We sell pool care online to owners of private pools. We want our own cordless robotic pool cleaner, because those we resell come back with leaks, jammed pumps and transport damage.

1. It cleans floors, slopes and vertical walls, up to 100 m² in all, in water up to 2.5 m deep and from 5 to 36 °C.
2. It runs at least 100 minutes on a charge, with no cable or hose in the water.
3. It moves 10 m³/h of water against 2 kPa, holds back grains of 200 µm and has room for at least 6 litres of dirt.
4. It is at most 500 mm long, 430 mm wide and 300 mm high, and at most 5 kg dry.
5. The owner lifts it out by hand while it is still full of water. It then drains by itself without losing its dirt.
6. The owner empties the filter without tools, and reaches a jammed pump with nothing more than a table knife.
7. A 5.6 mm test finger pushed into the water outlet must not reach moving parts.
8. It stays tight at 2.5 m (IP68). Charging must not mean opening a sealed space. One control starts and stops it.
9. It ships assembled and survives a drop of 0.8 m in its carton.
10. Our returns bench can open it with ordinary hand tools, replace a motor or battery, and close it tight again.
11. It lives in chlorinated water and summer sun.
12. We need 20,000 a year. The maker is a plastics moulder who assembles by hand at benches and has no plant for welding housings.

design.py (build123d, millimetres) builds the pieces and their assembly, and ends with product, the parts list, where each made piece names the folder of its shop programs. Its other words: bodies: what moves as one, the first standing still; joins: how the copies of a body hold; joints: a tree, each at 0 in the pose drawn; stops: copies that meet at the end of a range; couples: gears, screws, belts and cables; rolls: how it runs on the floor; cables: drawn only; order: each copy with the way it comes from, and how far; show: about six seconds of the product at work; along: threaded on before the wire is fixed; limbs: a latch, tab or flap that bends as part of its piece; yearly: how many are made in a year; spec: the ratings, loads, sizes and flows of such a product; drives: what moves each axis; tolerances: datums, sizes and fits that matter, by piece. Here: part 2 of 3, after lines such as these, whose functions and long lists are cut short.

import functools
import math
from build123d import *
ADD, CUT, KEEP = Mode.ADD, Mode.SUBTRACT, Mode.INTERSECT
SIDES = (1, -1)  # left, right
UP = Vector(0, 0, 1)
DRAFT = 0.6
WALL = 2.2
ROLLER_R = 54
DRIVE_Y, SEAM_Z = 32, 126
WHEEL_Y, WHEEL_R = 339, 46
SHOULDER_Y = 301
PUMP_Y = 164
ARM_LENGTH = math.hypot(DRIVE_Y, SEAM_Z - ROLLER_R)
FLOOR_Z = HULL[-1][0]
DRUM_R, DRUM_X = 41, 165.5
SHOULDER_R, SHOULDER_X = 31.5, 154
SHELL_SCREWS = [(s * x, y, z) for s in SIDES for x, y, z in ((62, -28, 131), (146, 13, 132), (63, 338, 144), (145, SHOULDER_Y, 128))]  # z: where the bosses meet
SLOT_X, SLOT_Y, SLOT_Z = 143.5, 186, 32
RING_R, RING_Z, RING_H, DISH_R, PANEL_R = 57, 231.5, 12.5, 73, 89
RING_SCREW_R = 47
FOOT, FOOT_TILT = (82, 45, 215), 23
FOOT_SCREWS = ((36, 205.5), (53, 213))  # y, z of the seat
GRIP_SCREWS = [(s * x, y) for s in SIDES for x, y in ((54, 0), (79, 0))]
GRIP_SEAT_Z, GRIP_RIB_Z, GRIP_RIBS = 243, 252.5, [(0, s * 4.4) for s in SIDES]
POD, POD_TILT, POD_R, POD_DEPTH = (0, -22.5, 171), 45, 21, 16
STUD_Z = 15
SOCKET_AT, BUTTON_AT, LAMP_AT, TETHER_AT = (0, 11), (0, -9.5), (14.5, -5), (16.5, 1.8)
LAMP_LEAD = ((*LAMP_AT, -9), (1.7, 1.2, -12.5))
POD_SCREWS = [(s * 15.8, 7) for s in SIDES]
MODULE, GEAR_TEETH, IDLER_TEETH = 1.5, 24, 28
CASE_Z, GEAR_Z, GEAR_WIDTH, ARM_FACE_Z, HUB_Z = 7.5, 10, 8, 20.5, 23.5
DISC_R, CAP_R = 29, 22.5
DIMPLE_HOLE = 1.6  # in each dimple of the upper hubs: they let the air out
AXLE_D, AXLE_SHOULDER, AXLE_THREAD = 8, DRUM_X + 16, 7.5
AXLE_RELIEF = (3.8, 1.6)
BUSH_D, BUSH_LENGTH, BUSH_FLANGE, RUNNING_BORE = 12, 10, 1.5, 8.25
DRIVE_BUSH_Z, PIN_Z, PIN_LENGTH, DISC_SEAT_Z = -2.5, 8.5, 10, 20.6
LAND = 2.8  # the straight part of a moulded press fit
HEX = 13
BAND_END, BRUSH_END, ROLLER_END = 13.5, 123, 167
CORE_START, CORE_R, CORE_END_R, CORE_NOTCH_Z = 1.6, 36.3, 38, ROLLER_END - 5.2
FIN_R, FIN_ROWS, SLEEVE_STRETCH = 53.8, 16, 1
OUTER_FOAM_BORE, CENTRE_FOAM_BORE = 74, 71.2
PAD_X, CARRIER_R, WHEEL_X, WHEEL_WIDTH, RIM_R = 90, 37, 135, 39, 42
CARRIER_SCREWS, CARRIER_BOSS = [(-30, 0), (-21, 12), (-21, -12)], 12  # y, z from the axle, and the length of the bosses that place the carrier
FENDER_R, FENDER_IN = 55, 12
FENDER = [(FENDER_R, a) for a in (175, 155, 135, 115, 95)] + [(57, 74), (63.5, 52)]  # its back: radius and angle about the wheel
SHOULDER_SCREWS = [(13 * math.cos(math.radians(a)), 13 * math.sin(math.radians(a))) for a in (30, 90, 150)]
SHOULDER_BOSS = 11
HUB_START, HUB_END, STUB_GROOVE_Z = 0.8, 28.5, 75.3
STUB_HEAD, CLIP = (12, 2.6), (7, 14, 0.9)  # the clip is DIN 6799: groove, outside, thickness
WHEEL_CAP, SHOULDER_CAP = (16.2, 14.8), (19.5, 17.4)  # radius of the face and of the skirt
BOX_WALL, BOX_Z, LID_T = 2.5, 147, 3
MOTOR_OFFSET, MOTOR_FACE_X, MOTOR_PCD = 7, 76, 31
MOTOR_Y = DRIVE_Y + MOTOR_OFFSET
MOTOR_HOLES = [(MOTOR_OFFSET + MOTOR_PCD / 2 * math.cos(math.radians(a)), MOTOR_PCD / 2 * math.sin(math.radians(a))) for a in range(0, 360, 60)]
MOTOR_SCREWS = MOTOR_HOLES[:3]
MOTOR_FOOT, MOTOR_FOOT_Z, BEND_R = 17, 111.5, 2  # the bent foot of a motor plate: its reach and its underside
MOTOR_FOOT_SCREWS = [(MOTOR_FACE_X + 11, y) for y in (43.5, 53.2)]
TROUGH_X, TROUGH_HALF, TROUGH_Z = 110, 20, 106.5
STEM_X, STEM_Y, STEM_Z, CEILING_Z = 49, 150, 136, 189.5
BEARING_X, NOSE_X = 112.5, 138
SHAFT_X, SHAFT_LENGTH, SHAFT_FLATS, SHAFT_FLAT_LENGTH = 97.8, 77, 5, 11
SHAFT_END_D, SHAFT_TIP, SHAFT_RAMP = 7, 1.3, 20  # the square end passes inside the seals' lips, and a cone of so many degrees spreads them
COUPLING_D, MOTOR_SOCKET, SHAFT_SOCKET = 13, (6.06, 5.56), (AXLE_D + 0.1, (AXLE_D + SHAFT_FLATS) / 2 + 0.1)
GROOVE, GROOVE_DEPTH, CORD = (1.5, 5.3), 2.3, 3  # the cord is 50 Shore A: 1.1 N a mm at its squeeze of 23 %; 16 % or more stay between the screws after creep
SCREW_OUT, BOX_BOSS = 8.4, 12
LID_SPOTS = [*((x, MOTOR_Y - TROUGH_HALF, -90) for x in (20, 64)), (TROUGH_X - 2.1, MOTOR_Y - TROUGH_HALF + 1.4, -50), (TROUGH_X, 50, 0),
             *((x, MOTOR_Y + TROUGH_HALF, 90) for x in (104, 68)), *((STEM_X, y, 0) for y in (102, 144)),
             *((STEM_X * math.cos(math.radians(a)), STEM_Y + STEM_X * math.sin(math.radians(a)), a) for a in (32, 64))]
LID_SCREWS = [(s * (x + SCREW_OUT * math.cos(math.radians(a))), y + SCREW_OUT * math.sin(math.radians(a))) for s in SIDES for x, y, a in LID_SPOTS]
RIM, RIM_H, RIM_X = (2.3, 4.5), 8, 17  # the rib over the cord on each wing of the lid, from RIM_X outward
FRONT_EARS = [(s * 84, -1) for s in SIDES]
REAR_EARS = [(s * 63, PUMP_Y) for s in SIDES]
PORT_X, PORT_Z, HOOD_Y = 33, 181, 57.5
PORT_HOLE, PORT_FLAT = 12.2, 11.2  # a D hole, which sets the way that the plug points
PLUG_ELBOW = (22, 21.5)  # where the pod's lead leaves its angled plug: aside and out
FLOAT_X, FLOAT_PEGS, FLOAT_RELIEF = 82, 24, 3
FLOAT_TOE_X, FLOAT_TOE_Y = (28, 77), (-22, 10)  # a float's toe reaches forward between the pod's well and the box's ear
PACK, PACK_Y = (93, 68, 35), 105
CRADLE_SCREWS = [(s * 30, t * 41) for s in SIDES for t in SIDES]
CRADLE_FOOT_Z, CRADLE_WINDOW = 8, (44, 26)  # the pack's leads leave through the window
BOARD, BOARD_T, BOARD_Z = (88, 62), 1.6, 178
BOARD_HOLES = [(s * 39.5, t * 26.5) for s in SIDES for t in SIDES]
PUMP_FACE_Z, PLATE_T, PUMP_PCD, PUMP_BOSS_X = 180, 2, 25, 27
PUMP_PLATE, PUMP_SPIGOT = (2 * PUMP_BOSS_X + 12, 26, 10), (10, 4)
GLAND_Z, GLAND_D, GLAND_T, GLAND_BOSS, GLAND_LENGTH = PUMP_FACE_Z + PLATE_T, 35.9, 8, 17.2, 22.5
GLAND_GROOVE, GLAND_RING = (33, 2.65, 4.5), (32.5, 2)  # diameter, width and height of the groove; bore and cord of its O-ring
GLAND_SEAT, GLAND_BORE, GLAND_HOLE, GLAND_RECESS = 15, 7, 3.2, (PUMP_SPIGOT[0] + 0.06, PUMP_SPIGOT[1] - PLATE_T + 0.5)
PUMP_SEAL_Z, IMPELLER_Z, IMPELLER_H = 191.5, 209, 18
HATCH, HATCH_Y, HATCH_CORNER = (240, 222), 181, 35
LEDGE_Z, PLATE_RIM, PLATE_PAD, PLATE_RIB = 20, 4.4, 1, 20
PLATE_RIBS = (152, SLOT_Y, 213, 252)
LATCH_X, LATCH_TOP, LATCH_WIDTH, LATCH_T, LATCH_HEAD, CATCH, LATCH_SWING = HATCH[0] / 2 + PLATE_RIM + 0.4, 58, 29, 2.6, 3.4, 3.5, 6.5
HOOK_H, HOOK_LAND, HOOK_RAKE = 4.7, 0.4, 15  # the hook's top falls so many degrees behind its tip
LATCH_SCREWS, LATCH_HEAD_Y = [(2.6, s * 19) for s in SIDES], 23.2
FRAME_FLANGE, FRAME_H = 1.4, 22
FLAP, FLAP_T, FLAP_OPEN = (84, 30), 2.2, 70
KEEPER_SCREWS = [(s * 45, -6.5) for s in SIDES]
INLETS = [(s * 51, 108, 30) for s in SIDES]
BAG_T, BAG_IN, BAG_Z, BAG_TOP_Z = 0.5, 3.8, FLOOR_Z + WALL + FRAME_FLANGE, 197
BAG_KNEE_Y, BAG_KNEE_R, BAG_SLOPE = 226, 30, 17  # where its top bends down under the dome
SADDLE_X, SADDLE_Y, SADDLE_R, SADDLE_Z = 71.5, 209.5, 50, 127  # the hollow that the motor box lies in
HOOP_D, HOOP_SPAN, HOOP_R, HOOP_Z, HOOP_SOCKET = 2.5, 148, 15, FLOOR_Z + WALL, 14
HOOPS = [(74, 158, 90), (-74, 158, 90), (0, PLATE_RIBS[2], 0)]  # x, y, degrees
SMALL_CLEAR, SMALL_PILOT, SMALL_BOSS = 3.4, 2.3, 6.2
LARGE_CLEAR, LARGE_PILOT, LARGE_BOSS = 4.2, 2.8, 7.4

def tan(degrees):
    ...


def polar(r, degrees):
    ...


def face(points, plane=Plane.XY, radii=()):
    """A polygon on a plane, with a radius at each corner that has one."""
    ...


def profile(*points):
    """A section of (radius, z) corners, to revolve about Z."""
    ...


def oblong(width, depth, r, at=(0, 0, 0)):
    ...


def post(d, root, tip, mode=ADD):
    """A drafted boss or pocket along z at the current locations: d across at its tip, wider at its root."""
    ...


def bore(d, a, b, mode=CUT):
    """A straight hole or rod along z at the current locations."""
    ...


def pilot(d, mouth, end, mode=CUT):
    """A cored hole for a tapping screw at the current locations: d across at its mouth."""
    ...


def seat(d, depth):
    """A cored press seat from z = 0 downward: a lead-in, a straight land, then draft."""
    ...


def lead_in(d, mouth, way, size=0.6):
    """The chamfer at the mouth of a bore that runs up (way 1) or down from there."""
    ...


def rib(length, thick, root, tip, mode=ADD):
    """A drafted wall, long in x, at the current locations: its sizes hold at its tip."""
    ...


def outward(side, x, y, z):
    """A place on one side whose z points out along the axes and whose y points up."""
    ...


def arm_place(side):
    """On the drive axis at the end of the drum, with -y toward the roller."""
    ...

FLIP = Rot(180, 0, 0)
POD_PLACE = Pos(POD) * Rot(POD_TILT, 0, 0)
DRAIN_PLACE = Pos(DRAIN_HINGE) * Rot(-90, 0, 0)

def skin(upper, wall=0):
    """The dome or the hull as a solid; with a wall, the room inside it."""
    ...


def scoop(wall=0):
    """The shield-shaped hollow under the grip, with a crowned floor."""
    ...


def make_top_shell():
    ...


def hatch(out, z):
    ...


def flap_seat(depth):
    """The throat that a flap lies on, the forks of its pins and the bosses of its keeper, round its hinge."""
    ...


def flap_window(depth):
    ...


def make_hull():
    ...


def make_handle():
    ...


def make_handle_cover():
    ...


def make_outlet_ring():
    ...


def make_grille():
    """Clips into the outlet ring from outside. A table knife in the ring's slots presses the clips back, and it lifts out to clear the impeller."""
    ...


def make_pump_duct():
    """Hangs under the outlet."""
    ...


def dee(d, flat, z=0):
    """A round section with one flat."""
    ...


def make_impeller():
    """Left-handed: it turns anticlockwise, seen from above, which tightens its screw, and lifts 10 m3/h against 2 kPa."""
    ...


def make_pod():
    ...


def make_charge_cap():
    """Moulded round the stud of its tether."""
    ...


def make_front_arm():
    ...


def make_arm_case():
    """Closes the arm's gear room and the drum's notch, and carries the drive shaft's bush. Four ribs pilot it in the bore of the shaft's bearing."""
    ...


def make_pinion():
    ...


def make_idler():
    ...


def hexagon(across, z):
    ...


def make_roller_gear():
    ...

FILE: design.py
def make_hub_disc():
    with BuildPart() as disc:
        revolve(profile((2.3, 18.3), (8.4, 18.3), (8.5, HUB_Z - 2), (DISC_R, HUB_Z - 2), (DISC_R, HUB_Z - 0.4), (DISC_R - 0.4, HUB_Z), (6.6, HUB_Z), (6.5, DISC_SEAT_Z), (2.3, DISC_SEAT_Z)), Axis.Z)
        with Locations((0, DISC_R, HUB_Z - 1)):
            Box(6, 2.4, 3, mode=CUT)
    return disc.part


def make_axle_cap():
    """A cap nut on the roller axle; its dimples take a pin spanner."""
    with BuildPart() as cap:
        revolve(profile((0, 0), (5, 0), (5.1, 6.8), (CAP_R - 1.9, 6.8), (CAP_R - 1.8, 4.7), (CAP_R, 4.7), (CAP_R - 0.1, 8.4), (CAP_R - 0.8, 9.1), (0, 9.1)), Axis.Z)
        add(FLIP * seat(6, 7.2), mode=CUT)  # for an M5 insert
        with Locations((0, 0, 15.6)), PolarLocations(17.5, 6, 6):
            Sphere(7.4, mode=CUT)
    return cap.part


def make_bush():
    r, bore_r = BUSH_D / 2 + 0.04, RUNNING_BORE / 2
    with BuildPart() as bush:
        revolve(profile((bore_r, -BUSH_LENGTH / 2), (bore_r + 0.06, -BUSH_LENGTH), (r - 0.6, -BUSH_LENGTH), (r - 0.15, 0.6 - BUSH_LENGTH), (r, -LAND), (r, 0), (7.4, 0), (7.4, BUSH_FLANGE), (4.5, BUSH_FLANGE), (bore_r + 0.07, 1.1)), Axis.Z)
    return bush.part


def make_axle():
    end, neck, neck_end = AXLE_SHOULDER + AXLE_THREAD, AXLE_RELIEF[0] / 2, AXLE_SHOULDER + AXLE_RELIEF[1]
    half = [(0, end), (2, end), (2.5, end - 0.5), (2.5, neck_end), (neck, neck_end), (neck, AXLE_SHOULDER), (3.6, AXLE_SHOULDER), (AXLE_D / 2, AXLE_SHOULDER - 0.4)]
    with BuildPart() as axle:
        revolve(profile(*half, *((r, -z) for r, z in half[::-1])), Axis.Z)
    return axle.part


def core_radius(z):
    return CORE_R + (CORE_END_R - CORE_R) * (z - CORE_START) / (ROLLER_END - CORE_START)


def make_roller_core():
    web, hub = CORE_START + 1.8, CORE_START + BUSH_LENGTH
    ridge = lambda z, high: face([(core_radius(z) - 0.3, -1.2), (core_radius(z) + high, 0), (core_radius(z) - 0.3, 1.2)], Plane.XY.offset(z)).outer_wire()
    key = Solid.make_loft([ridge(BRUSH_END, -0.1), ridge(CORE_NOTCH_Z, 1)], ruled=True)
    with BuildPart() as core:
        revolve(profile((0, CORE_START), (CORE_R - 0.8, CORE_START), (core_radius(2.4), 2.4), (core_radius(CORE_NOTCH_Z), CORE_NOTCH_Z), (CORE_END_R - 0.15, ROLLER_END), (CORE_END_R - 1.6, ROLLER_END),
                        (CORE_R - 1.6, web), (8.1, web), (8, hub), (0, hub)), Axis.Z)
        add(Pos(0, 0, CORE_START) * FLIP * seat(BUSH_D, BUSH_LENGTH), mode=CUT)
        with PolarLocations(21.2, 6):
            rib(27.6, 1.1, web - 0.5, hub - 1)
        with PolarLocations(27.5, 6, 30):  # flood holes, out to the wall
            bore(13.6, CORE_START, web)
        with PolarLocations(0, 8, 22.5):  # key the outer foam ring
            add(key)
        with PolarLocations(CORE_END_R - 1, 4):
            rib(6, 5.2, ROLLER_END, CORE_NOTCH_Z, CUT)
    return core.part


def make_roller_flange():
    with BuildPart() as flange:
        revolve(profile((0, -9), (9.2, -9), (9.3, -2), (34.4, -2), (34.5, -9), (36.1, -9), (36.25, 3.2), (39.1, 3.2), (39.2, 0), (41, 0), (40.9, 3.9), (39.8, 5),
                        (33.3, 5), (33.2, 0), (9.3, 0), (9.2, 1.8), (0, 1.8)), Axis.Z)
        with PolarLocations(36.7, 4):  # keys
            rib(2.2, 4.8, 3.5, -5)
        extrude(hexagon(HEX + 0.2, 1.8), -10.8, taper=0.5, mode=CUT)
        add(lead_in(HEX + 0.2, 1.8, -1, 0.4), mode=CUT)
        with PolarLocations(26.5, 6):  # flood holes, out to the wall
            bore(13, -3, 1)
    return flange.part


def brush_fin(length, lean=0):
    """A rubber fin that stands on the sleeve along +x, leaning from the axis' direction."""
    with BuildPart() as fin:
        for r, thick in ((CORE_R + 0.8, 1.6), (FIN_R, 1.1)):
            with BuildSketch(Plane.YZ.offset(r)):
                Rectangle(thick, length + thick, rotation=lean)
        loft(ruled=True)
    return fin.part


def make_brush_sleeve():
    start, end = BAND_END + 0.1, BRUSH_END - 0.1
    length, step = end - start, 360 / FIN_ROWS
    with BuildPart() as sleeve:
        revolve(profile((30, start), (core_radius(start) + 1.7, start), (core_radius(end) + 1.3, end), (30, end)), Axis.Z)
        with PolarLocations(0, FIN_ROWS), Locations(*[(0, 0, start + length * (k + 0.5) / 3) for k in range(3)]):
            add(brush_fin(length / 3 - 4.5))
        for lean, first in ((52, 0), (-52, 1)):
            with PolarLocations(0, FIN_ROWS, step / 2), Locations(*[(0, 0, start + length * (k + 0.5) / 8) for k in range(first, 8, 2)]):
                add(brush_fin(9, lean))
        revolve(profile((0, start), (core_radius(start) - SLEEVE_STRETCH, start), (core_radius(end) - SLEEVE_STRETCH, end), (0, end)), Axis.Z, mode=CUT)
    return sleeve.part


def foam_ring(inside, width):
    with BuildPart() as ring:
        with BuildSketch():
            Circle(ROLLER_R)
            Circle(inside / 2, mode=CUT)
        extrude(amount=width)
    return ring.part


def make_outer_foam():
    return foam_ring(OUTER_FOAM_BORE, ROLLER_END - BRUSH_END)


def make_centre_foam():
    return foam_ring(CENTRE_FOAM_BORE, BAND_END - 0.3)


def make_drive_shaft():
    """Two flats for the coupling, a square for the pinion. The seals go on last, backs first, over the square end."""
    r, neck, neck_z = AXLE_D / 2, SHAFT_END_D / 2, SHAFT_LENGTH - SHAFT_FLAT_LENGTH
    flat = Box(2, AXLE_D, 2 * SHAFT_FLAT_LENGTH)
    with BuildPart() as shaft:
        revolve(profile((0, 0), (r - 0.5, 0), (r, 0.5), (r, neck_z - (r - neck) / tan(SHAFT_RAMP)), (neck, neck_z), (neck, SHAFT_LENGTH - SHAFT_TIP), (neck - SHAFT_TIP, SHAFT_LENGTH), (0, SHAFT_LENGTH)), Axis.Z)
        with PolarLocations(SHAFT_FLATS / 2 + 1, 2):
            add(flat, mode=CUT)
        with Locations((0, 0, SHAFT_LENGTH)), PolarLocations(SHAFT_FLATS / 2 + 1, 4):
            add(flat, mode=CUT)
    return shaft.part


def make_coupling():
    with BuildPart() as coupling:
        bore(COUPLING_D, -11.6, SHAFT_FLAT_LENGTH - 0.2, ADD)
        extrude(dee(*MOTOR_SOCKET), -12, mode=CUT)
        extrude(dee(*SHAFT_SOCKET), SHAFT_FLAT_LENGTH, mode=CUT)
    return coupling.part


# ---- Rear wheels and arms

def make_wheel_carrier():
    """Moulded over its stub axle."""
    length, (head_d, head) = WHEEL_X - PAD_X - 1, STUB_HEAD
    with BuildPart() as carrier:
        revolve(profile((head_d / 2, 0), (CARRIER_R - 1.5, 0), (CARRIER_R - 0.5, 1), (CARRIER_R, length), (CARRIER_R - 1.7, length), (CARRIER_R - 2.2, 2), (8.2, 2), (8.1, head + 2),
                        (6.7, head + 2), (6.2, length), (AXLE_D / 2, length), (AXLE_D / 2, head), (head_d / 2, head)), Axis.Z)
        with PolarLocations(20.7, 3, -90, 270):
            rib(29, 1, 1.5, length - 14)
        with Locations(*CARRIER_SCREWS):
            post(LARGE_BOSS + 3.6, 1.5, CARRIER_BOSS + 2)
            post(LARGE_BOSS + 0.3, 0, CARRIER_BOSS, CUT)
            add(lead_in(LARGE_BOSS + 0.5, 0, 1), mode=CUT)
            bore(LARGE_CLEAR, 0, CARRIER_BOSS + 2)
    return carrier.part


def make_stub_axle():
    r, end, (head_d, head) = AXLE_D / 2, STUB_GROOVE_Z + 3, STUB_HEAD
    groove_end = STUB_GROOVE_Z + CLIP[2] + 0.1
    with BuildPart() as axle:
        revolve(profile((0, 0), (head_d / 2, 0), (head_d / 2, head), (r, head), (r, STUB_GROOVE_Z), (CLIP[0] / 2, STUB_GROOVE_Z), (CLIP[0] / 2, groove_end), (r, groove_end), (r, end - 0.5), (r - 0.5, end), (0, end)), Axis.Z)
    return axle.part


def make_rear_wheel():
    w = WHEEL_WIDTH
    with BuildPart() as wheel:
        revolve(profile((RIM_R - 1.7, 0), (RIM_R + 0.2, 0), (RIM_R - 0.2, w - 1), (RIM_R - 1.2, w), (33.4, w), (32.6, w - 3), (31, w - 3), (26, w - 0.6), (19, w + 0.5), (17.2, w - 1.5),
                        (14.95, w - 1.5), (14.9, w - 5.5), (15.4, w - 5.5), (15.38, w - 6.6), (14.9, w - 7.3), (14.87, HUB_END), (0, HUB_END), (0, HUB_START), (7.9, HUB_START), (8.2, HUB_END - 2),
                        (16.9, HUB_END - 2), (17, w - 3.4), (18, w - 3.4), (19.6, w - 1.6), (25.4, w - 2.5), (30.6, w - 5), (34.2, w - 5), (35, w - 2), (RIM_R - 2.1, w - 2)), Axis.Z)
        add([place * seat(BUSH_D, (HUB_END - HUB_START) / 2) for place in (Pos(0, 0, HUB_END), Pos(0, 0, HUB_START) * FLIP)], mode=CUT)
        with BuildPart(mode=Mode.PRIVATE) as spoke:
            extrude(face([(7, 6), (RIM_R - 1, 6), (RIM_R - 1, w - 1.5), (34.5, w - 1.5), (33.5, w - 4), (30.8, w - 4), (25.6, w - 1.5), (19.4, w - 0.8), (16, w - 3), (16, HUB_END - 1), (7, HUB_END - 1)], Plane.XZ), 2, both=True)
            rib(100, 0.9, w, 6, KEEP)
        with PolarLocations(0, 6, 5):
            add(spoke.part)
        with PolarLocations(37, 3, 95), Locations(Rot(0, 0, 90)):
            rib(13, 2.6, w, w - 2.5, CUT)
    return wheel.part


def make_tyre():
    w = WHEEL_WIDTH
    with BuildPart() as tyre:
        revolve(profile((0, 0), (WHEEL_R - 2, 0), (WHEEL_R, 2.5), (WHEEL_R, w - 4.5), (WHEEL_R - 2.5, w - 1), (0, w - 1)), Axis.Z)
        with Locations((0, 0, w - 10)), PolarLocations(WHEEL_R, 2, 5):
            Box(5, 28, 26, mode=CUT)
        with Locations((0, 0, w - 13)), PolarLocations(0, 2, 5), Locations(*[(WHEEL_R - 2.6, y) for y in (-7, 0, 7)]):
            bore(3.6, -10.5, 8, ADD)
        with Locations((0, 0, w - 8)), PolarLocations(0, 2, 5), PolarLocations(WHEEL_R + 0.6, 3, 45, 135):
            bore(4, -9, 9)
        revolve(profile((0, 0), (RIM_R + 0.2, 0), (RIM_R - 0.2, w - 1), (0, w - 1)), Axis.Z, mode=CUT)
    return tyre.part


def snap_cap(r, skirt_r):
    """A round cap whose skirt has a bead; its rim bears on z = 0."""
    with BuildPart() as cap:
        revolve(profile((0, 0.5), (skirt_r - 1.3, 0.2), (skirt_r - 1.2, -5.7), (skirt_r - 0.1, -5.7), (skirt_r + 0.5, -4.8), (skirt_r + 0.5, -4.1), (skirt_r, -4.1), (skirt_r, 0), (r, 0), (r, 1.2), (r - 0.8, 2), (0, 2.3)), Axis.Z)
    return cap.part


def make_wheel_cap():
    return snap_cap(*WHEEL_CAP)


def make_shoulder_cap():
    return snap_cap(*SHOULDER_CAP)


def on_wheel(r, degrees, z=0):
    """A point about the rear wheel, seen from the rear arm's hub."""
    return Vector(WHEEL_Y - SHOULDER_Y, WHEEL_R - SEAM_Z, z) + Vector(polar(r, degrees))


def fender_band(z, top, under, trim):
    """A strip between two depths under the fender's back, shortened by trim at both ends."""
    back = Edge.make_spline([on_wheel(r, a, z) for r, a in FENDER])
    spots = [(trim + (back.length - 2 * trim) * k / 10) / back.length for k in range(11)]
    upper, lower = ([back @ t + (back % t).cross(UP) * depth for t in spots] for depth in (top, under))
    return Face(Wire([Edge.make_spline(upper), Edge.make_line(upper[-1], lower[-1]), Edge.make_spline(lower[::-1]), Edge.make_line(lower[0], upper[0])]))


def arm_web(less, z, r):
    """The leg between the hub and the fender."""
    arc = Edge.make_three_point_arc(*(on_wheel(r, a, z) for a in (88 + 1.1 * less, 115, 143 - 1.1 * less)))
    sides = Wire.make_polygon([arc @ 1, (-24 + less, -15, z), (28.5 - less, 4, z), arc @ 0], close=False)
    return Face(Wire([arc, *sides.edges()]))


def catches(*section):
    return [Solid.revolve(profile(*section), 30, Axis.Z).rotate(Axis.Z, a) for a in (45, 165, 285)]


def catch_windows():
    return catches((16, SHOULDER_BOSS - 1), (18.2, SHOULDER_BOSS - 1), (18.1, 15), (16.3, 15))


def rear_dimples():
    return [Pos(*polar(27, a), 20.3) for a in range(25, 249, 28)]


def rear_arm():
    """The left arm, about its hub; x points to the rear, y up and z outward."""
    face_z, web_z = 21, 17.5
    with BuildPart() as room:
        revolve(profile((0, 0), (SHOULDER_R - 2, 0), (SHOULDER_R - 2.2, 10.6), (27.8, 14.8), (22, 18.3), (19.7, 17), (19.5, SHOULDER_BOSS), (0, SHOULDER_BOSS)), Axis.Z)
        with BuildPart(mode=Mode.PRIVATE) as leg:
            loft([arm_web(2, 0, FENDER_R + 0.1), arm_web(2.25, web_z - 2, FENDER_R + 0.35)])
            post(39, 20, SHOULDER_BOSS, CUT)
        add(leg.part)
        loft([fender_band(-FENDER_IN - 1, 2.3, 9, 0), fender_band(face_z - 2.2, 2.8, 9, 0)])
    with BuildPart() as arm:
        revolve(profile((0, 0), (SHOULDER_R, 0), (SHOULDER_R - 0.15, 10), (SHOULDER_R - 0.55, 10), (SHOULDER_R - 0.6, 12), (29.5, 16), (21.5, face_z), (20.1, face_z), (20, face_z - 2), (0, face_z - 2)), Axis.Z)
        loft([arm_web(0, 0, FENDER_R - 1), arm_web(0.2, web_z - 1.5, FENDER_R - 1), arm_web(1.5, web_z, FENDER_R - 1)], ruled=True)
        loft([fender_band(-FENDER_IN, 0.2, 7, 0.7), fender_band(0, 0, 7, 0.5), fender_band(face_z - 1.4, 0.3, 7, 1.55), fender_band(face_z, 1.6, 6.6, 2.5)], ruled=True)
        add(room.part, mode=CUT)
        post(36, face_z, SHOULDER_BOSS + 2, CUT)
        add(catches((17.5, 15), (19, 15), (19, 18), (17.55, 17)))  # for the cap's bead
        add(catch_windows(), mode=CUT)
        with Locations(*SHOULDER_SCREWS):
            bore(SMALL_CLEAR, 0, face_z)
        with Locations(*rear_dimples()):
            Sphere(3, mode=CUT)
            bore(DIMPLE_HOLE, -7, 0)
    return arm.part


def make_left_rear_arm():
    return rear_arm()


def make_right_rear_arm():
    with BuildPart() as arm:
        add(rear_arm())
        mirror(about=Plane.YZ, mode=Mode.REPLACE)
    return arm.part


# ---- Sealed motor box

def box_plan(out, z):
    """The T of the box, that far outside its room: the drives lie across it, battery and pump in its stem."""
    front, back, end = MOTOR_Y - TROUGH_HALF - out, MOTOR_Y + TROUGH_HALF + out, STEM_Y + STEM_X + out
    half = [(TROUGH_X + out, front), (TROUGH_X + out, back), (STEM_X + out, back), (STEM_X + out, end)]
    radii = [6 + out, 6 + out, 12 - out, STEM_X - 1 + out]
    return face(half + [(-x, y) for x, y in half[::-1]], Plane.XY.offset(z), radii + radii[::-1])


def box_section(out):
    """The box from the side: its trough is bevelled to clear the roller."""
    way = Vector(MOTOR_Y, SEAM_Z - ROLLER_R).normalized()
    bevel, low, back = 19.4 + out, TROUGH_Z - out, MOTOR_Y + TROUGH_HALF - 0.2 + out
    at_y = lambda y: (y, SEAM_Z - (bevel - (MOTOR_Y - y) * way.X) / way.Y)
    at_z = lambda z: (MOTOR_Y - (bevel - (SEAM_Z - z) * way.Y) / way.X, z)
    return [at_y(MOTOR_Y - TROUGH_HALF + 0.6), at_z(low), (back - 0.4, low), (back, STEM_Z - out)], at_y(5)


def box_body(out):
    (_, *floor), nose = box_section(out)
    with BuildPart() as body:
        extrude(box_plan(out, BOX_Z), 50, dir=(0, 0, -1), taper=DRAFT)
        extrude(face([nose, *floor, (220, floor[-1][1]), (220, 160), (5, 160)], Plane.YZ), 150, both=True, mode=KEEP)
    return body.part


def shaft_seat():
    """Drilled and reamed 22 H7 for a 608 bearing, a shim, two 8x22x6 seals and the arm case's pilot."""
    return turned((0, TROUGH_X - 2), (8.5, TROUGH_X - 2), (8.5, BEARING_X - 1.5), (11, BEARING_X), (11, NOSE_X - 1.2), (11.6, NOSE_X), (0, NOSE_X))


def make_motor_box():
    noses = [outward(s, 0, DRIVE_Y, SEAM_Z) for s in SIDES]
    feet = [(s * x, y) for s in SIDES for x, y in MOTOR_FOOT_SCREWS]
    seat_room = shaft_seat()
    with BuildPart() as groove:
        extrude(box_plan(GROOVE[1], BOX_Z), -GROOVE_DEPTH)
        extrude(box_plan(GROOVE[0], BOX_Z), -GROOVE_DEPTH, mode=CUT)
    with BuildPart() as saddles:  # under the gearmotors' tails
        with Locations(*[(s * 18, MOTOR_Y) for s in SIDES]):
            rib(1.5, 2 * TROUGH_HALF + 2, TROUGH_Z - 1, SEAM_Z - 10)
        with Locations(outward(1, 0, MOTOR_Y, SEAM_Z)):
            bore(36.2, -20, 20)
    with BuildPart() as room:
        add(box_body(0))
        add(saddles.part, mode=CUT)
        with Locations(*[(s * MOTOR_FOOT_SCREWS[0][0], MOTOR_Y) for s in SIDES]):
            rib(1.6, 2 * TROUGH_HALF + 2, TROUGH_Z - 1, MOTOR_FOOT_Z, CUT)
        with Locations(*feet):
            post(SMALL_BOSS, TROUGH_Z - 1, MOTOR_FOOT_Z, CUT)
        with Locations(*[(s * (PACK[0] / 2 + 2), PACK_Y + t * 22) for s in SIDES for t in SIDES]):
            rib(3.4, 1.5, STEM_Z - 1, BOX_Z - 1, CUT)
        with Locations((0, PACK_Y, STEM_Z)), Locations(*CRADLE_SCREWS):
            post(SMALL_BOSS, -1, CRADLE_FOOT_Z, CUT)
    with BuildPart() as box:
        add(box_body(BOX_WALL))
        extrude(box_plan(GROOVE[1] + 1.5, BOX_Z), -GROOVE_DEPTH - 2, taper=DRAFT)
        with Locations(*LID_SCREWS):
            post(SMALL_BOSS, BOX_Z, BOX_Z - BOX_BOSS)
        with Locations(*[Pos(s * x, y) * Rot(0, 0, 90 + s * (a - 90)) * Pos(SCREW_OUT / 2 + 0.5, 0) for s in SIDES for x, y, a in LID_SPOTS]):  # gussets
            rib(SCREW_OUT - 1, 1.7, BOX_Z, BOX_Z - BOX_BOSS)
        with Locations(*feet):
            post(SMALL_BOSS, TROUGH_Z, MOTOR_FOOT_Z - 10.7)
        with Locations(*noses):
            post(27, TROUGH_X - 4, NOSE_X)
        with Locations(*[(0, y) for y in range(75, 160, 20)]):  # against the water's pressure
            rib(2 * STEM_X, 1.7, STEM_Z - 1, SADDLE_Z + 0.6)
        add([room.part, groove.part], mode=CUT)
        with Locations(*LID_SCREWS):
            pilot(SMALL_PILOT, BOX_Z, BOX_Z - 11)
        with Locations(*feet):
            pilot(SMALL_PILOT, MOTOR_FOOT_Z, MOTOR_FOOT_Z - 8.5)
        with Locations((0, PACK_Y, STEM_Z)), Locations(*CRADLE_SCREWS):
            pilot(SMALL_PILOT, CRADLE_FOOT_Z, -0.5)
        with Locations(*noses):
            add(seat_room, mode=CUT)
    return box.part


def make_lid_gasket():
    path = box_plan(sum(GROOVE) / 2, 0).outer_wire()
    with BuildPart() as gasket:
        with BuildSketch(Plane(path @ 0, z_dir=path % 0)):
            Circle(CORD / 2)
        sweep(path=path)
    return gasket.part


def hood_plan(out):
    x, front, end = STEM_X + out, HOOD_Y - out, STEM_Y + STEM_X + out
    return face([(x, front), (x, end), (-x, end), (-x, front)], Plane.XY.offset(BOX_Z), [6 + out, x - 1, x - 1, 6 + out])


def port_place(out):
    """On the hood's front wall, pointing out of it."""
    return Pos(PORT_X, HOOD_Y - out + (PORT_Z - BOX_Z) * tan(DRAFT), PORT_Z) * Rot(90 - DRAFT, 0, 0)


def trough_plan(out, z):
    return oblong(2 * (TROUGH_X + out), 2 * (TROUGH_HALF + out), 6 + out, (0, MOTOR_Y, z))


def wing_rib(inner, outer, z, height, start):
    """A wall that follows both ends of the trough from x = start outward."""
    with BuildPart() as wall:
        extrude(trough_plan(outer, z), height, taper=1.5)
        extrude(trough_plan(inner, z), height, taper=-1, mode=CUT)
        with Locations((0, MOTOR_Y)):
            rib(2 * start, 80, z + height, z, CUT)
    return wall.part


def port_hole():
    with BuildPart() as hole:
        extrude(dee(PORT_HOLE, PORT_FLAT, -0.5), BOX_WALL + 1.5)
    return Pos(port_place(0).position) * Rot(90, 0, 0) * hole.part

def make_box_lid():
    top, roof, r = BOX_Z + LID_T, CEILING_Z + BOX_WALL, GLAND_D / 2 + 0.05
    with BuildPart() as room:
        extrude(hood_plan(0), CEILING_Z - BOX_Z, taper=DRAFT)
        with Locations((0, PUMP_Y)):
            post(GLAND_D + 4.6, roof, GLAND_Z + 0.5, CUT)
            with GridLocations(2 * PUMP_BOSS_X, 0, 2, 1):
                post(SMALL_BOSS, roof, GLAND_Z, CUT)
    with BuildPart() as lid:
        extrude(hood_plan(BOX_WALL), roof - BOX_Z, taper=DRAFT)
        fillet(lid.faces().sort_by(Axis.Z)[-1].edges(), 2.5)
        with BuildSketch(Plane.XY.offset(BOX_Z)):
            add(box_plan(GROOVE[1] + 1.5, 0))
            with Locations(*LID_SCREWS):
                Circle(4)
            with Locations(*[(x, y + 7) for x, y in FRONT_EARS]):
                SlotCenterToCenter(14, 18, rotation=90)
            with Locations((0, PUMP_Y)):
                SlotCenterToCenter(2 * REAR_EARS[0][0], 12)
        extrude(amount=LID_T)
        add(wing_rib(*RIM, top, RIM_H, RIM_X))
        add(wing_rib(-1.9, -0.1, BOX_Z, -3.5, MOTOR_FACE_X + 6))  # spigots: they place the lid in the box
        for width, taper, mode in ((LARGE_BOSS + 3.4, 2, ADD), (LARGE_BOSS - 0.2, -6, CUT)):  # sockets for the top shell's bosses
            with BuildSketch(Plane.XY.offset(top)), Locations(*FRONT_EARS):
                SlotCenterToCenter(0.6, width)
            extrude(amount=2.5, taper=taper, mode=mode)
        with Locations(*[(0, y) for y in range(66, 121, 18)]):  # against the water's pressure
            rib(2 * STEM_X - 2, 1.7, roof - 1, roof + 8)
        with Locations(*[(s * FLOAT_X, MOTOR_Y) for s in SIDES]), GridLocations(FLOAT_PEGS, 0, 2, 1):
            post(3.8, top - 1, top + 14)
        add(room.part, mode=CUT)
        with Locations(*LID_SCREWS):
            bore(SMALL_CLEAR, BOX_Z, top)
        with Locations(*FRONT_EARS, *REAR_EARS):
            bore(LARGE_CLEAR, BOX_Z, top)
        with Locations((0, PUMP_Y)):
            add(turned((0, GLAND_Z), (r + 0.9, GLAND_Z), (r + 0.09, GLAND_Z + 2.2), (r, roof), (0, roof)), mode=CUT)
            with GridLocations(2 * PUMP_BOSS_X, 0, 2, 1):
                pilot(SMALL_PILOT, GLAND_Z, CEILING_Z + 0.8)
        add(port_hole(), mode=CUT)
    return lid.part


def motor_plate_outline(foot):
    """Corners (y, z) of a motor plate, down to that height."""
    front, step, rear, top = MOTOR_Y - TROUGH_HALF + 0.9, DRIVE_Y - 6, MOTOR_Y + TROUGH_HALF - 0.8, BOX_Z - 1.5
    return [(step, foot), (rear, foot), (rear, top), (front, top), (front, SEAM_Z), (step, SEAM_Z - 8)]


def motor_plate():
    """The left one: an angle whose foot is screwed to the trough's floor."""
    x, z, t = MOTOR_FACE_X, MOTOR_FOOT_Z, PLATE_T
    outline = motor_plate_outline(z - 5)
    section = [(x, z), (x + MOTOR_FOOT, z), (x + MOTOR_FOOT, z + t), (x + t, z + t), (x + t, BOX_Z), (x, BOX_Z)]
    with BuildPart() as plate:
        extrude(face(outline, Plane.YZ, [1.5] * 6), x + MOTOR_FOOT)
        extrude(face(section, Plane.XZ, [BEND_R + t, 0, 0, BEND_R, 0, 0]), 80, both=True, mode=KEEP)
        fillet(plate.edges().filter_by(Axis.Z).group_by(Axis.X)[-1], 1.5)
        with Locations(outward(1, x, DRIVE_Y, SEAM_Z)):
            bore(12.1, 0, t)
            with Locations(*MOTOR_SCREWS):
                bore(SMALL_CLEAR, 0, t)
        with Locations(*MOTOR_FOOT_SCREWS):
            bore(SMALL_CLEAR, z, z + t)
    return plate.part


def make_left_motor_plate():
    return motor_plate()


def make_right_motor_plate():
    with BuildPart() as plate:
        add(motor_plate())
        mirror(about=Plane.YZ, mode=Mode.REPLACE)
    return plate.part


def make_pump_plate():
    with BuildPart() as plate:
        extrude(oblong(*PUMP_PLATE), PLATE_T)
        bore(PUMP_SPIGOT[0] + 0.2, 0, PLATE_T)
        with GridLocations(PUMP_PCD, 0, 2, 1):
            bore(SMALL_CLEAR, 0, PLATE_T)
        with GridLocations(2 * PUMP_BOSS_X, 0, 2, 1):
            bore(SMALL_CLEAR, 0, PLATE_T)
    return plate.part


def make_pump_gland():
    """Centres the pump's seals on its motor's spigot, and leads the motor's 11 W into the intake water: with grease on both faces of the pump plate, the motor's face stays within 10 K of the pool."""
    r, boss, end, (groove, width, at) = GLAND_D / 2, GLAND_BOSS / 2, GLAND_LENGTH, GLAND_GROOVE
    seals, seal, shaft, spigot, recess = PUMP_SEAL_Z - GLAND_Z, GLAND_SEAT / 2, GLAND_BORE / 2, GLAND_RECESS[0] / 2, GLAND_RECESS[1]
    with BuildPart() as gland:
        revolve(profile((spigot + 0.3, 0), (r - 0.3, 0), (r, 0.3), (r, at - width / 2), (groove / 2, at - width / 2), (groove / 2, at + width / 2), (r, at + width / 2), (r, GLAND_T - 0.6), (r - 0.6, GLAND_T),
                        (boss, GLAND_T), (boss, end), (seal + 0.4, end), (seal, end - 1), (seal, seals), (shaft, seals), (shaft, recess), (spigot, recess), (spigot, 0.3)), Axis.Z)
        with GridLocations(PUMP_PCD, 0, 2, 1):
            bore(GLAND_HOLE, 0, GLAND_T)
    return gland.part


def cradle_section(out):
    """A hat over the battery: its inner face, or a line that far outside it."""
    y, top, foot = PACK[1] / 2 + 0.2 + out, PACK[2] + out, CRADLE_FOOT_Z + out
    half = [(45.5, foot), (y + 1.5, foot), (y, top)]
    return half + [(-a, b) for a, b in half[::-1]]


def make_battery_cradle():
    board_z = BOARD_Z - STEM_Z
    with BuildPart() as cradle:
        extrude(face(cradle_section(2) + cradle_section(0)[::-1], Plane.YZ), 50, both=True)
        extrude(face([(-36, 0), (36, 0), (44, 36), (44, 40), (-44, 40), (-44, 36)], Plane.XZ), 50, both=True, mode=KEEP)
        with Locations(*[(0, s * (PACK[1] / 2 + 10)) for s in SIDES]):
            rib(CRADLE_WINDOW[0], 24, CRADLE_FOOT_Z - 1, CRADLE_WINDOW[1], CUT)
        with Locations(*BOARD_HOLES):
            post(SMALL_BOSS, PACK[2] + 1, board_z)
            pilot(1.8, board_z, PACK[2] + 1)  # for ST2.2
        with Locations(*CRADLE_SCREWS):
            bore(SMALL_CLEAR, 0, CRADLE_FOOT_Z + 2)
    return cradle.part


def make_main_board():
    with BuildPart() as board:
        extrude(oblong(*BOARD, 2), BOARD_T)
        with Locations(*BOARD_HOLES):
            bore(2.7, 0, BOARD_T)
    return board.part


def float_relief():
    """The room that a float leaves over the lid's rib and screws."""
    top, (inner, outer) = BOX_Z + LID_T, RIM
    with BuildPart() as relief:
        extrude(trough_plan(45, top), FLOAT_RELIEF)
        extrude(trough_plan(outer + 0.5, top), RIM_H + 0.5, taper=1.5)
        extrude(trough_plan(inner - 0.5, top), RIM_H + 0.5, taper=-1, mode=CUT)
    return relief.part


def trim_float():
    """The left float: it sits on the lid's pegs, straddles its rib and fills the dome over the drive.

    In water the robot then weighs 1 to 2 N, two fifths of it on the roller; the jet and the suction under the hull add 6 N.
    """
    top, (inner, outer), (front, back) = BOX_Z + LID_T, FLOAT_TOE_X, FLOAT_TOE_Y
    plan = [(43.5, back), (inner, back), (inner, front), (outer, front), (outer, 5.5), (132, 5.5), (132, 72.5), (53, 72.5), (53, 53.5), (43.5, 53.5)]
    with BuildPart() as block:
        extrude(face(plan, Plane.XY.offset(top), [4] * 8 + [2, 4]), 50, taper=1)
        add(Pos(0, 0, -1.5) * skin(True, WALL), mode=KEEP)
        add(Pos(0, 0, -1.5) * scoop(WALL), mode=CUT)
        add(float_relief(), mode=CUT)
        with Locations((FLOAT_X, MOTOR_Y)), GridLocations(FLOAT_PEGS, 0, 2, 1):
            post(3.4, top, top + 15, CUT)
    return block.part


def make_left_float():
    return trim_float()


def make_right_float():
    with BuildPart() as block:
        add(trim_float())
        mirror(about=Plane.YZ, mode=Mode.REPLACE)
    return block.part


# ---- Bottom plate, flaps and bag

def latch_wedge():
    """The width of a latch's arm; it tapers 3 degrees a side, where the mould shuts off over the hook."""
    root, tip = LATCH_WIDTH / 2, LATCH_WIDTH / 2 - LATCH_TOP * tan(3)
    with BuildPart() as wedge:
        extrude(face([(-root, 0), (-tip, -LATCH_TOP), (tip, -LATCH_TOP), (root, 0)], Plane.YZ), 10, both=True)
    return wedge.part


def hook_top():
    """From the latch's arm to the hook's tip. The plate bears on the tip alone, also when the arm bends under it, so its edge can't wedge the hook open."""
    hook, tip = FLOOR_Z - PLATE_PAD - LATCH_TOP, -0.4 - CATCH
    return [(0, hook + (tip + HOOK_LAND) * tan(HOOK_RAKE)), (tip + HOOK_LAND, hook), (tip, hook)]


def make_latch():
    """A hook that hangs in the hull and reaches under the bottom plate; a finger pulls it outward to let the plate go."""
    tip, hook = hook_top()[-1]
    section = [(0.5, 0), *hook_top(), (tip + 0.1, hook - 0.7), (0.2, hook - HOOK_H), (LATCH_T, hook - HOOK_H), (LATCH_T + 0.8, 0)]
    half = [(0.5, LATCH_WIDTH / 2 + 0.2), (-1.5, LATCH_WIDTH / 2 + 0.2), (-1.5, LATCH_HEAD_Y), (6.9, LATCH_HEAD_Y)]
    with BuildPart() as latch:
        extrude(face(section, Plane.XZ, [0, 0.3, 0, 0, 0, 0, 1, 0]), LATCH_WIDTH, both=True)
        add(latch_wedge(), mode=KEEP)
        extrude(face(half + [(x, -y) for x, y in half[::-1]], radii=[0, 0, 2, 2, 2, 2, 0, 0]), -LATCH_HEAD, taper=DRAFT)
        with Locations(*LATCH_SCREWS):
            bore(SMALL_CLEAR, -LATCH_HEAD, 0)
    return latch.part


def hoop_place(x, y, degrees):
    return Pos(x, y, HOOP_Z) * Rot(0, 0, degrees)


def make_bottom_plate():
    """When the robot is lifted, 115 N of water stand on it until the drain has let them out; its ribs and upstand carry them to the latches."""
    top = FLOOR_Z + WALL
    sockets = [hoop_place(*hoop) * Pos(s * HOOP_SPAN / 2, 0) for hoop in HOOPS for s in SIDES]
    with BuildPart() as upstand:
        extrude(hatch(-5.6, top - 0.5), PLATE_RIB, taper=DRAFT)
        extrude(hatch(-7.2, top + PLATE_RIB), -PLATE_RIB - 1, taper=DRAFT, mode=CUT)
    with BuildPart() as plate:
        extrude(hatch(PLATE_RIM, FLOOR_Z), WALL + FRAME_FLANGE)
        extrude(hatch(3.1, top), FRAME_FLANGE, mode=CUT)
        for side in SIDES:
            extrude(oblong(13, 50, 3, (side * (HATCH[0] / 2 + PLATE_RIM - 6.5), SLOT_Y, FLOOR_Z)), -PLATE_PAD, taper=2)
        add(upstand.part)
        with Locations(*[(0, y) for y in PLATE_RIBS]):
            rib(HATCH[0] - 14, 1.2, top - 0.5, top + PLATE_RIB - 0.5)
        with Locations(*sockets):
            post(SMALL_BOSS - 0.4, -0.5, PLATE_RIB - 0.5)
            bore(HOOP_D - 0.08, 0, HOOP_SOCKET)
            post(HOOP_D + 0.3, PLATE_RIB, HOOP_SOCKET, CUT)
        with Locations(*INLETS):
            add(flap_seat(INLETS[0][2] - top + 0.5))
            add(flap_window(INLETS[0][2]), mode=CUT)
    return plate.part


def make_flap():
    with BuildPart() as flap:
        extrude(oblong(FLAP[0], FLAP[1] + FLAP_T / 2, 0.8, (0, FLAP[1] / 2 - FLAP_T / 4, 0)), FLAP_T / 2, both=True)
        with Locations(Rot(0, 90, 0) * Pos(0, 0, FLAP[0] / 2 + 1.5), Rot(0, -90, 0) * Pos(0, 0, FLAP[0] / 2 + 1.5)):
            bore(3, -1.5, 3, ADD)
    return flap.part


def make_flap_keeper():
    """Shuts the forks of a flap's pins; its edge stops the flap."""
    edge = (1.7 * math.cos(math.radians(FLAP_OPEN)) - FLAP_T / 2) / math.sin(math.radians(FLAP_OPEN))
    half = [(FLAP[0] / 2 + 0.6, edge), (FLAP[0] / 2 + 0.6, 3.7), (49.5, 3.7), (49.5, -11)]
    with BuildPart() as keeper:
        extrude(face(half + [(-x, y) for x, y in half[::-1]], Plane.XY.offset(1.7), [0, 1, 1, 3, 3, 1, 1, 0]), 2)
        with Locations(*KEEPER_SCREWS):
            bore(SMALL_CLEAR, 0, 4)
    return keeper.part


def make_bag_frame():
    """Sewn into the bag's mouth; its flange lies between the bottom plate and the hull."""
    z = FLOOR_Z + WALL
    with BuildPart() as frame:
        extrude(hatch(2.4, z), FRAME_FLANGE)
        extrude(hatch(-BAG_IN, BAG_Z), FRAME_H - FRAME_FLANGE, taper=DRAFT)
        extrude(hatch(-5.3, z), FRAME_H - 1.8, taper=DRAFT, mode=CUT)
        extrude(hatch(-10, z), FRAME_H, mode=CUT)
    return frame.part


def make_bag_hoop():
    """Holds the bag up, round the motor box and clear of the pump's intake."""
    high = BAG_TOP_Z - BAG_T - HOOP_D / 2 - HOOP_Z
    with BuildPart() as hoop:
        with BuildLine(Plane.XZ) as path:
            FilletPolyline(*[(s * HOOP_SPAN / 2, z) for s, z in ((-1, 0), (-1, high), (1, high), (1, 0))], radius=HOOP_R)
        with BuildSketch(), Locations((-HOOP_SPAN / 2, 0)):
            Circle(HOOP_D / 2)
        sweep(path=path.wire())
    return hoop.part


# The bag is sewn from four flat panels of 180 um polyester mesh and holds 7.5 litres; tapes in the saddle's seam tie it to the hoops.
# Seam allowances and tapes are left out

def under_bag_top(less):
    """All that lies so far under the bag's top."""
    r, z, far = BAG_KNEE_R - less, BAG_TOP_Z - less, 120
    knee = BAG_KNEE_Y + r * tan(BAG_SLOPE / 2)
    with BuildPart() as under:
        extrude(face([(0, 0), (knee + far, 0), (knee + far, z - far * tan(BAG_SLOPE)), (knee, z), (0, z)], Plane.YZ, [0, 0, 0, r, 0]), HATCH[0], both=True)
    return under.part


def saddle_plan(out, z, front=0):
    x, y, r = SADDLE_X + out, SADDLE_Y + out, SADDLE_R + out
    return face([(x, front), (x, y), (-x, y), (-x, front)], Plane.XY.offset(z), [0, r, r, 0])


BAG_FRONT_Y = HATCH_Y - HATCH[1] / 2 + BAG_IN


def make_filter_bag():
    """The bag's wall; its seam is in the middle of the front."""
    with BuildPart() as wall:
        extrude(hatch(BAG_T - BAG_IN, BAG_Z), BAG_TOP_Z)
        extrude(hatch(-BAG_IN, BAG_Z), BAG_TOP_Z, mode=CUT)
        add(under_bag_top(BAG_T), mode=KEEP)
        extrude(saddle_plan(0, SADDLE_Z), BAG_TOP_Z, mode=CUT)
        extrude(oblong(0.1, 4, 0, (0, BAG_FRONT_Y, 0)), BAG_TOP_Z, mode=CUT)
    return wall.part


def make_bag_top():
    with BuildPart() as top:
        extrude(hatch(BAG_T - BAG_IN, BAG_Z), BAG_TOP_Z)
        add(under_bag_top(0), mode=KEEP)
        add(under_bag_top(BAG_T), mode=CUT)
        extrude(saddle_plan(0, SADDLE_Z), BAG_TOP_Z, mode=CUT)
    return top.part


def make_bag_saddle_wall():
    with BuildPart() as wall:
        extrude(saddle_plan(BAG_T, SADDLE_Z, BAG_FRONT_Y), BAG_TOP_Z - BAG_T - SADDLE_Z)
        extrude(saddle_plan(0, SADDLE_Z), BAG_TOP_Z, mode=CUT)
    return wall.part


def make_bag_saddle_floor():
    with BuildPart() as floor:
        extrude(saddle_plan(BAG_T, SADDLE_Z - BAG_T, BAG_FRONT_Y), BAG_T)
    return floor.part


# ---- Bought parts

def turned(*points):
    with BuildPart() as part:
        revolve(profile(*points), Axis.Z)
    return part.part


def make_screw(d, length, head_d, head_h, point):
    """A pan head screw with a cross recess."""
    r, tip = head_d / 2, (0.1 * d if point else 0.38 * d)
    with BuildPart() as screw:
        revolve(profile((0, -length), (tip, -length), (d / 2, -length + (0.8 if point else 0.12) * d), (d / 2, 0), (r, 0), (r, 0.55 * head_h), (0.65 * r, head_h), (0, head_h)), Axis.Z)
        with Locations((0, 0, head_h)), PolarLocations(0, 2, 45, 180):
            Box(0.56 * head_d, 0.13 * head_d, head_h, mode=CUT)
    return screw.part


def make_tube(inner, outer, length):
    return turned((inner / 2, 0), (outer / 2, 0), (outer / 2, length), (inner / 2, length))


def make_lip_seal(shaft, outer):
    r, big = shaft / 2, outer / 2
    return turned((r + 0.6, 0), (big, 0), (big, 6), (big - 1.2, 6), (big - 1.2, 1.6), (r + 1.8, 1.6), (r + 1.8, 5), (r + 0.5, 5), (r - 0.1, 4), (r + 0.6, 2.5))


def make_gearmotor():
    """The usual 37 mm face: six M3 on a 31 circle, the shaft 7 off centre."""
    with BuildPart() as motor:
        with Locations((MOTOR_OFFSET, 0)):
            bore(37, -26, 0, ADD)
            bore(36, -66, -26, ADD)
            bore(34.5, -72, -66, ADD)
        with Locations(*MOTOR_HOLES):
            bore(3, -6, 0)
        bore(12, 0, 6, ADD)
        bore(6.1, -8, 6)
    return motor.part


def make_gearmotor_output():
    with BuildPart() as shaft:
        bore(6, -7.9, 9.8, ADD)
        extrude(dee(6, 5.5, 9.8), SHAFT_X - MOTOR_FACE_X - 10.1)
    return shaft.part


def make_pump_motor():
    with BuildPart() as motor:
        bore(36, -42, 0, ADD)
        chamfer(motor.edges().filter_by(GeomType.CIRCLE), 1)
        bore(PUMP_SPIGOT[0], 0, PUMP_SPIGOT[1], ADD)
        bore(5.1, -30, PUMP_SPIGOT[1])
        with GridLocations(PUMP_PCD, 0, 2, 1):
            bore(3, -6, 0)
    return motor.part


def make_pump_rotor():
    shoulder, end = IMPELLER_Z - PUMP_FACE_Z - 0.5, IMPELLER_Z + IMPELLER_H - 2 - PUMP_FACE_Z
    with BuildPart() as shaft:
        revolve(profile((0, -29.9), (2.5, -29.9), (2.5, end - 1), (2.1, end), (0, end)), Axis.Z)
        extrude(face([(2, shoulder), (2.6, shoulder - 0.6 / tan(SHAFT_RAMP)), (2.6, end), (2, end)], Plane.XZ), 3, both=True, mode=CUT)  # the flat runs out in a ramp, for the seals
        bore(3, end - 8, end)
    return shaft.part


def make_battery():
    """Nine 18650 cells, five under four, and their protection board in a shrink sleeve."""
    with BuildPart() as pack:
        with BuildSketch(Plane.XZ):
            with Locations((0, PACK[2] / 2)):
                RectangleRounded(PACK[0], PACK[2], 9)
        extrude(amount=PACK[1] / 2, both=True)
    return pack.part


def make_box_socket():
    """An M8 panel socket (IEC 61076-2-104) that is fitted from behind; its M12 x 1 mounting thread has a flat."""
    with BuildPart() as socket:
        revolve(profile((0, -10), (4.5, -10), (4.5, -7.5), (7.5, -7.5), (7.5, -4.5), (4, -4.5), (4, 12), (0, 12)), Axis.Z)
        extrude(dee(12, PORT_FLAT - 0.2, -4.5), 8)
    return socket.part


def make_pod_plug():
    aside, out = PLUG_ELBOW
    with BuildPart() as plug:
        revolve(profile((4, 5), (5, 5), (5, 15), (4.6, 15), (4.6, out + 4.6), (0, out + 4.6), (0, 12.5), (4, 12.5)), Axis.Z)
        with Locations(Pos(0, 0, out) * Rot(0, 90, 0)):
            post(7.6, 0, aside)
    return plug.part


def make_o_ring(inside, cord):
    with BuildPart() as ring:
        Torus((inside + cord) / 2, cord / 2)
    return ring.part


def make_socket_seal():
    return make_tube(12, 15, 1.2)


def make_socket_nut():
    with BuildPart() as nut:
        extrude(hexagon(15, 0), 4)
        bore(12, 0, 4)
    return nut.part


def make_charge_socket():
    return turned((0, -10), (6, -10), (6, 0), (9, 0), (9, 11), (7, 11), (7, 16), (2.8, 16), (2.8, 7), (1, 7), (1, 15), (0, 15))


def make_cap_seal():
    return make_tube(14, 18, 1.2)


def make_panel_nut():
    with BuildPart() as nut:
        extrude(hexagon(14, 0), 2)
        bore(12, 0, 2)
    return nut.part


def make_button():
    return turned((0, -10), (6, -10), (6, 0), (7.5, 0), (7.5, 2), (6.2, 2.8), (5.6, 7.4), (4.6, 8.6), (0, 8.2))


def make_lamp():
    return turned((0, -9), (3, -9), (3, 0), (3.9, 0), (3.9, 1.6), (2.8, 2), (2.4, 3.6), (0, 4.3))


def make_potting():
    with BuildPart() as resin:
        revolve(profile((0, -2.4), (POD_R - 2, -2.4), (POD_R - 1.8, -POD_DEPTH), (0, -POD_DEPTH)), Axis.Z)
        with Locations(*POD_SCREWS):
            post(SMALL_BOSS, -2, -POD_DEPTH, CUT)
        with Locations(SOCKET_AT, BUTTON_AT):
            bore(12, -10, 0)
            add(Pos(0, 0, -4.4) * extrude(hexagon(14, 0), 2, mode=Mode.PRIVATE), mode=CUT)
        with Locations(LAMP_AT):
            bore(6.1, -9, 0)
        with Locations(TETHER_AT):
            bore(1.3, -10, 0)
        with Locations((0, 2)):
            bore(3.6, -POD_DEPTH, -10)
        start, end = (Vector(p) for p in LAMP_LEAD)
        add(Solid.make_cylinder(1.25, (end - start).length + 2, Plane(start, z_dir=end - start).offset(-1)), mode=CUT)
    return resin.part


def make_clip():
    groove, outside, thick = CLIP
    with BuildPart() as clip:
        bore(outside, 0, thick, ADD)
        bore(groove, 0, thick)
        extrude(face([(0, -3), (7, -3), (7, 3), (0, 3)]), thick, mode=CUT)
    return clip.part


def make_tether_stud():
    return turned((0, -2.8), (1.5, -2.8), (1.5, 0), (3.6, 0), (3.3, 0.8), (0, 1.2))


def make_pin():
    return turned((0, 0), (2, 0), (2.5, 0.5), (2.5, PIN_LENGTH - 0.5), (2, PIN_LENGTH), (0, PIN_LENGTH))


def make_insert():
    return turned((2.5, -6), (3, -6), (3, 0), (2.5, 0))


# ---- Places

def drive_place(side, x):
    """On the drive axis."""
    return arm_place(side) * Pos(0, 0, x - DRUM_X)


def roller_place(side, x=0):
    return drive_place(side, x) * Pos(0, -ARM_LENGTH)


def idler_place(side, z=0):
    return arm_place(side) * Pos(0, -ARM_LENGTH / 2, z) * Rot(0, 0, 180 / IDLER_TEETH)


def rearward(side, x, y, z):
    """Like outward, but with x to the rear on both sides."""
    return outward(side, x, y, z) * Rot(0, 0, 90 - 90 * side)


def wheel_place(side, z=0):
    return outward(side, WHEEL_X + z, WHEEL_Y, WHEEL_R)


def shoulder_place(side, z=0):
    return outward(side, SHOULDER_X + z, SHOULDER_Y, SEAM_Z)


def pump_place(z):
    return Pos(0, PUMP_Y, z)


FLAP_PLACES = [Pos(INLETS[0]), Pos(INLETS[1]), DRAIN_PLACE]
CAP_PLACE = POD_PLACE * Pos(*SOCKET_AT, 12)
PORT_PLACE = port_place(BOX_WALL + 1)

if __name__ == "__main__":
    screw_9, screw_13 = (make_screw(2.9, length, 5.5, 2.4, True) for length in (9.5, 13))
    board_screw, large_screw, disc_screw = make_screw(2.2, 6.5, 4.2, 1.8, True), make_screw(3.5, 13, 6.6, 2.9, True), make_screw(4.2, 9.5, 8, 3.5, True)
    machine_screw, impeller_screw, gland_screw = (make_screw(3, length, 5.6, 2.4, False) for length in (6, 8, 16))
    front_arm, arm_case, hub_disc, axle_cap = make_front_arm(), make_arm_case(), make_hub_disc(), make_axle_cap()
    pinion, idler, roller_gear, bush = make_pinion(), make_idler(), make_roller_gear(), make_bush()
    core, flange, sleeve, outer_foam, centre_foam = make_roller_core(), make_roller_flange(), make_brush_sleeve(), make_outer_foam(), make_centre_foam()
    carrier, stub_axle, wheel, tyre, wheel_cap, shoulder_cap = make_wheel_carrier(), make_stub_axle(), make_rear_wheel(), make_tyre(), make_wheel_cap(), make_shoulder_cap()
    gearmotor, output, coupling, drive_shaft = make_gearmotor(), make_gearmotor_output(), make_coupling(), make_drive_shaft()
    latch, hoop, shim, sealing_washer = make_latch(), make_bag_hoop(), make_tube(16, 21.9, 1), make_tube(3, 7.5, 1)
    drive_seal, pump_seal, outer_ring, inner_ring = make_lip_seal(8, 22), make_lip_seal(5, 15), make_tube(12.6, 22, 7), make_tube(8, 12.5, 7)
    flap, keeper, panel_nut, clip, idler_pin, insert = make_flap(), make_flap_keeper(), make_panel_nut(), make_clip(), make_pin(), make_insert()
    assembly = Compound(children=[
        Pos() * make_hull(),  # Hull-1
        Pos() * make_top_shell(),  # Top shell-1
        *[Pos(x, y, z - 2) * FLIP * large_screw for x, y, z in SHELL_SCREWS],  # Shell screw
        Pos() * make_handle(),  # Handle-1
        Pos() * make_handle_cover(),  # Handle cover-1
        *[Pos(*p, GRIP_SEAT_Z) * FLIP * screw_9 for p in GRIP_SCREWS],  # Grip screw
        *[Pos(s * FOOT[0], y, z - 2) * FLIP * large_screw for s in SIDES for y, z in FOOT_SCREWS],  # Handle screw
        pump_place(RING_Z) * make_outlet_ring(),  # Outlet ring-1
        pump_place(RING_Z) * make_grille(),  # Grille-1
        pump_place(0) * make_pump_duct(),  # Pump duct-1
        *[pump_place(RING_Z - WALL - 4) * Pos(polar(RING_SCREW_R, a)) * FLIP * screw_13 for a in range(45, 360, 90)],  # Outlet screw
        POD_PLACE * make_pod(),  # Pod-1
        POD_PLACE * Pos(SOCKET_AT) * make_charge_socket(),  # Charge socket-1
        POD_PLACE * Pos(BUTTON_AT) * make_button(),  # Button-1
        *[POD_PLACE * Pos(*p, -4.4) * panel_nut for p in (SOCKET_AT, BUTTON_AT)],  # Panel nut
        POD_PLACE * Pos(LAMP_AT) * make_lamp(),  # Lamp-1
        POD_PLACE * make_potting(),  # Potting-1
        CAP_PLACE * Pos(0, 0, -1.1) * make_cap_seal(),  # Cap seal-1
        CAP_PLACE * make_charge_cap(),  # Charge cap-1
        CAP_PLACE * Pos(0, 0, STUD_Z) * make_tether_stud(),  # Tether stud-1
        *[POD_PLACE * Pos(*p, -POD_DEPTH - WALL) * FLIP * screw_9 for p in POD_SCREWS],  # Pod screw
        Pos() * make_motor_box(),  # Motor box-1
        Pos(0, 0, BOX_Z - GROOVE_DEPTH + CORD / 2) * make_lid_gasket(),  # Lid gasket-1
        Pos() * make_box_lid(),  # Box lid-1
        *[Pos(*p, BOX_Z + LID_T) * screw_13 for p in LID_SCREWS],  # Lid screw
        *[Pos(*p, BOX_Z) * FLIP * large_screw for p in FRONT_EARS + REAR_EARS],  # Box screw
        Pos() * make_left_float(),  # Left float-1
        Pos() * make_right_float(),  # Right float-1
        PORT_PLACE * make_box_socket(),  # Box socket-1
        PORT_PLACE * Pos(0, 0, -BOX_WALL - 2.1) * make_socket_seal(),  # Socket seal-1
        PORT_PLACE * Pos(0, 0, -1) * make_socket_nut(),  # Socket nut-1
        PORT_PLACE * Rot(0, 0, 180) * make_pod_plug(),  # Pod plug-1
        Pos(0, PACK_Y, STEM_Z) * make_battery(),  # Battery-1
        Pos(0, PACK_Y, STEM_Z) * make_battery_cradle(),  # Battery cradle-1
        *[Pos(x, PACK_Y + y, STEM_Z + CRADLE_FOOT_Z + 2) * screw_9 for x, y in CRADLE_SCREWS],  # Cradle screw
        Pos(0, PACK_Y, BOARD_Z) * make_main_board(),  # Main board-1
        *[Pos(x, PACK_Y + y, BOARD_Z + BOARD_T) * board_screw for x, y in BOARD_HOLES],  # Board screw
        pump_place(PUMP_FACE_Z) * make_pump_motor(),  # Pump motor-1
        pump_place(PUMP_FACE_Z) * make_pump_rotor(),  # Pump rotor-1
        pump_place(PUMP_FACE_Z) * make_pump_plate(),  # Pump plate-1
        pump_place(GLAND_Z) * make_pump_gland(),  # Pump gland-1
        pump_place(GLAND_Z + GLAND_GROOVE[2]) * make_o_ring(*GLAND_RING),  # Gland ring-1
        *[pump_place(GLAND_Z + GLAND_T) * Pos(s * PUMP_PCD / 2, 0) * sealing_washer for s in SIDES],  # Sealing washer
        *[pump_place(GLAND_Z + GLAND_T + 1) * Pos(s * PUMP_PCD / 2, 0) * gland_screw for s in SIDES],  # Pump motor screw
        *[pump_place(PUMP_FACE_Z) * Pos(s * PUMP_BOSS_X, 0) * FLIP * screw_9 for s in SIDES],  # Pump plate screw
        *[pump_place(PUMP_SEAL_Z + z) * pump_seal for z in (0, 6)],  # Pump seal
        pump_place(IMPELLER_Z) * make_impeller(),  # Impeller-1
        pump_place(IMPELLER_Z + IMPELLER_H) * impeller_screw,  # Impeller screw-1
        *[rearward(s, MOTOR_FACE_X, DRIVE_Y, SEAM_Z) * gearmotor for s in SIDES],  # Gearmotor
        *[drive_place(s, MOTOR_FACE_X) * output for s in SIDES],  # Gearmotor output
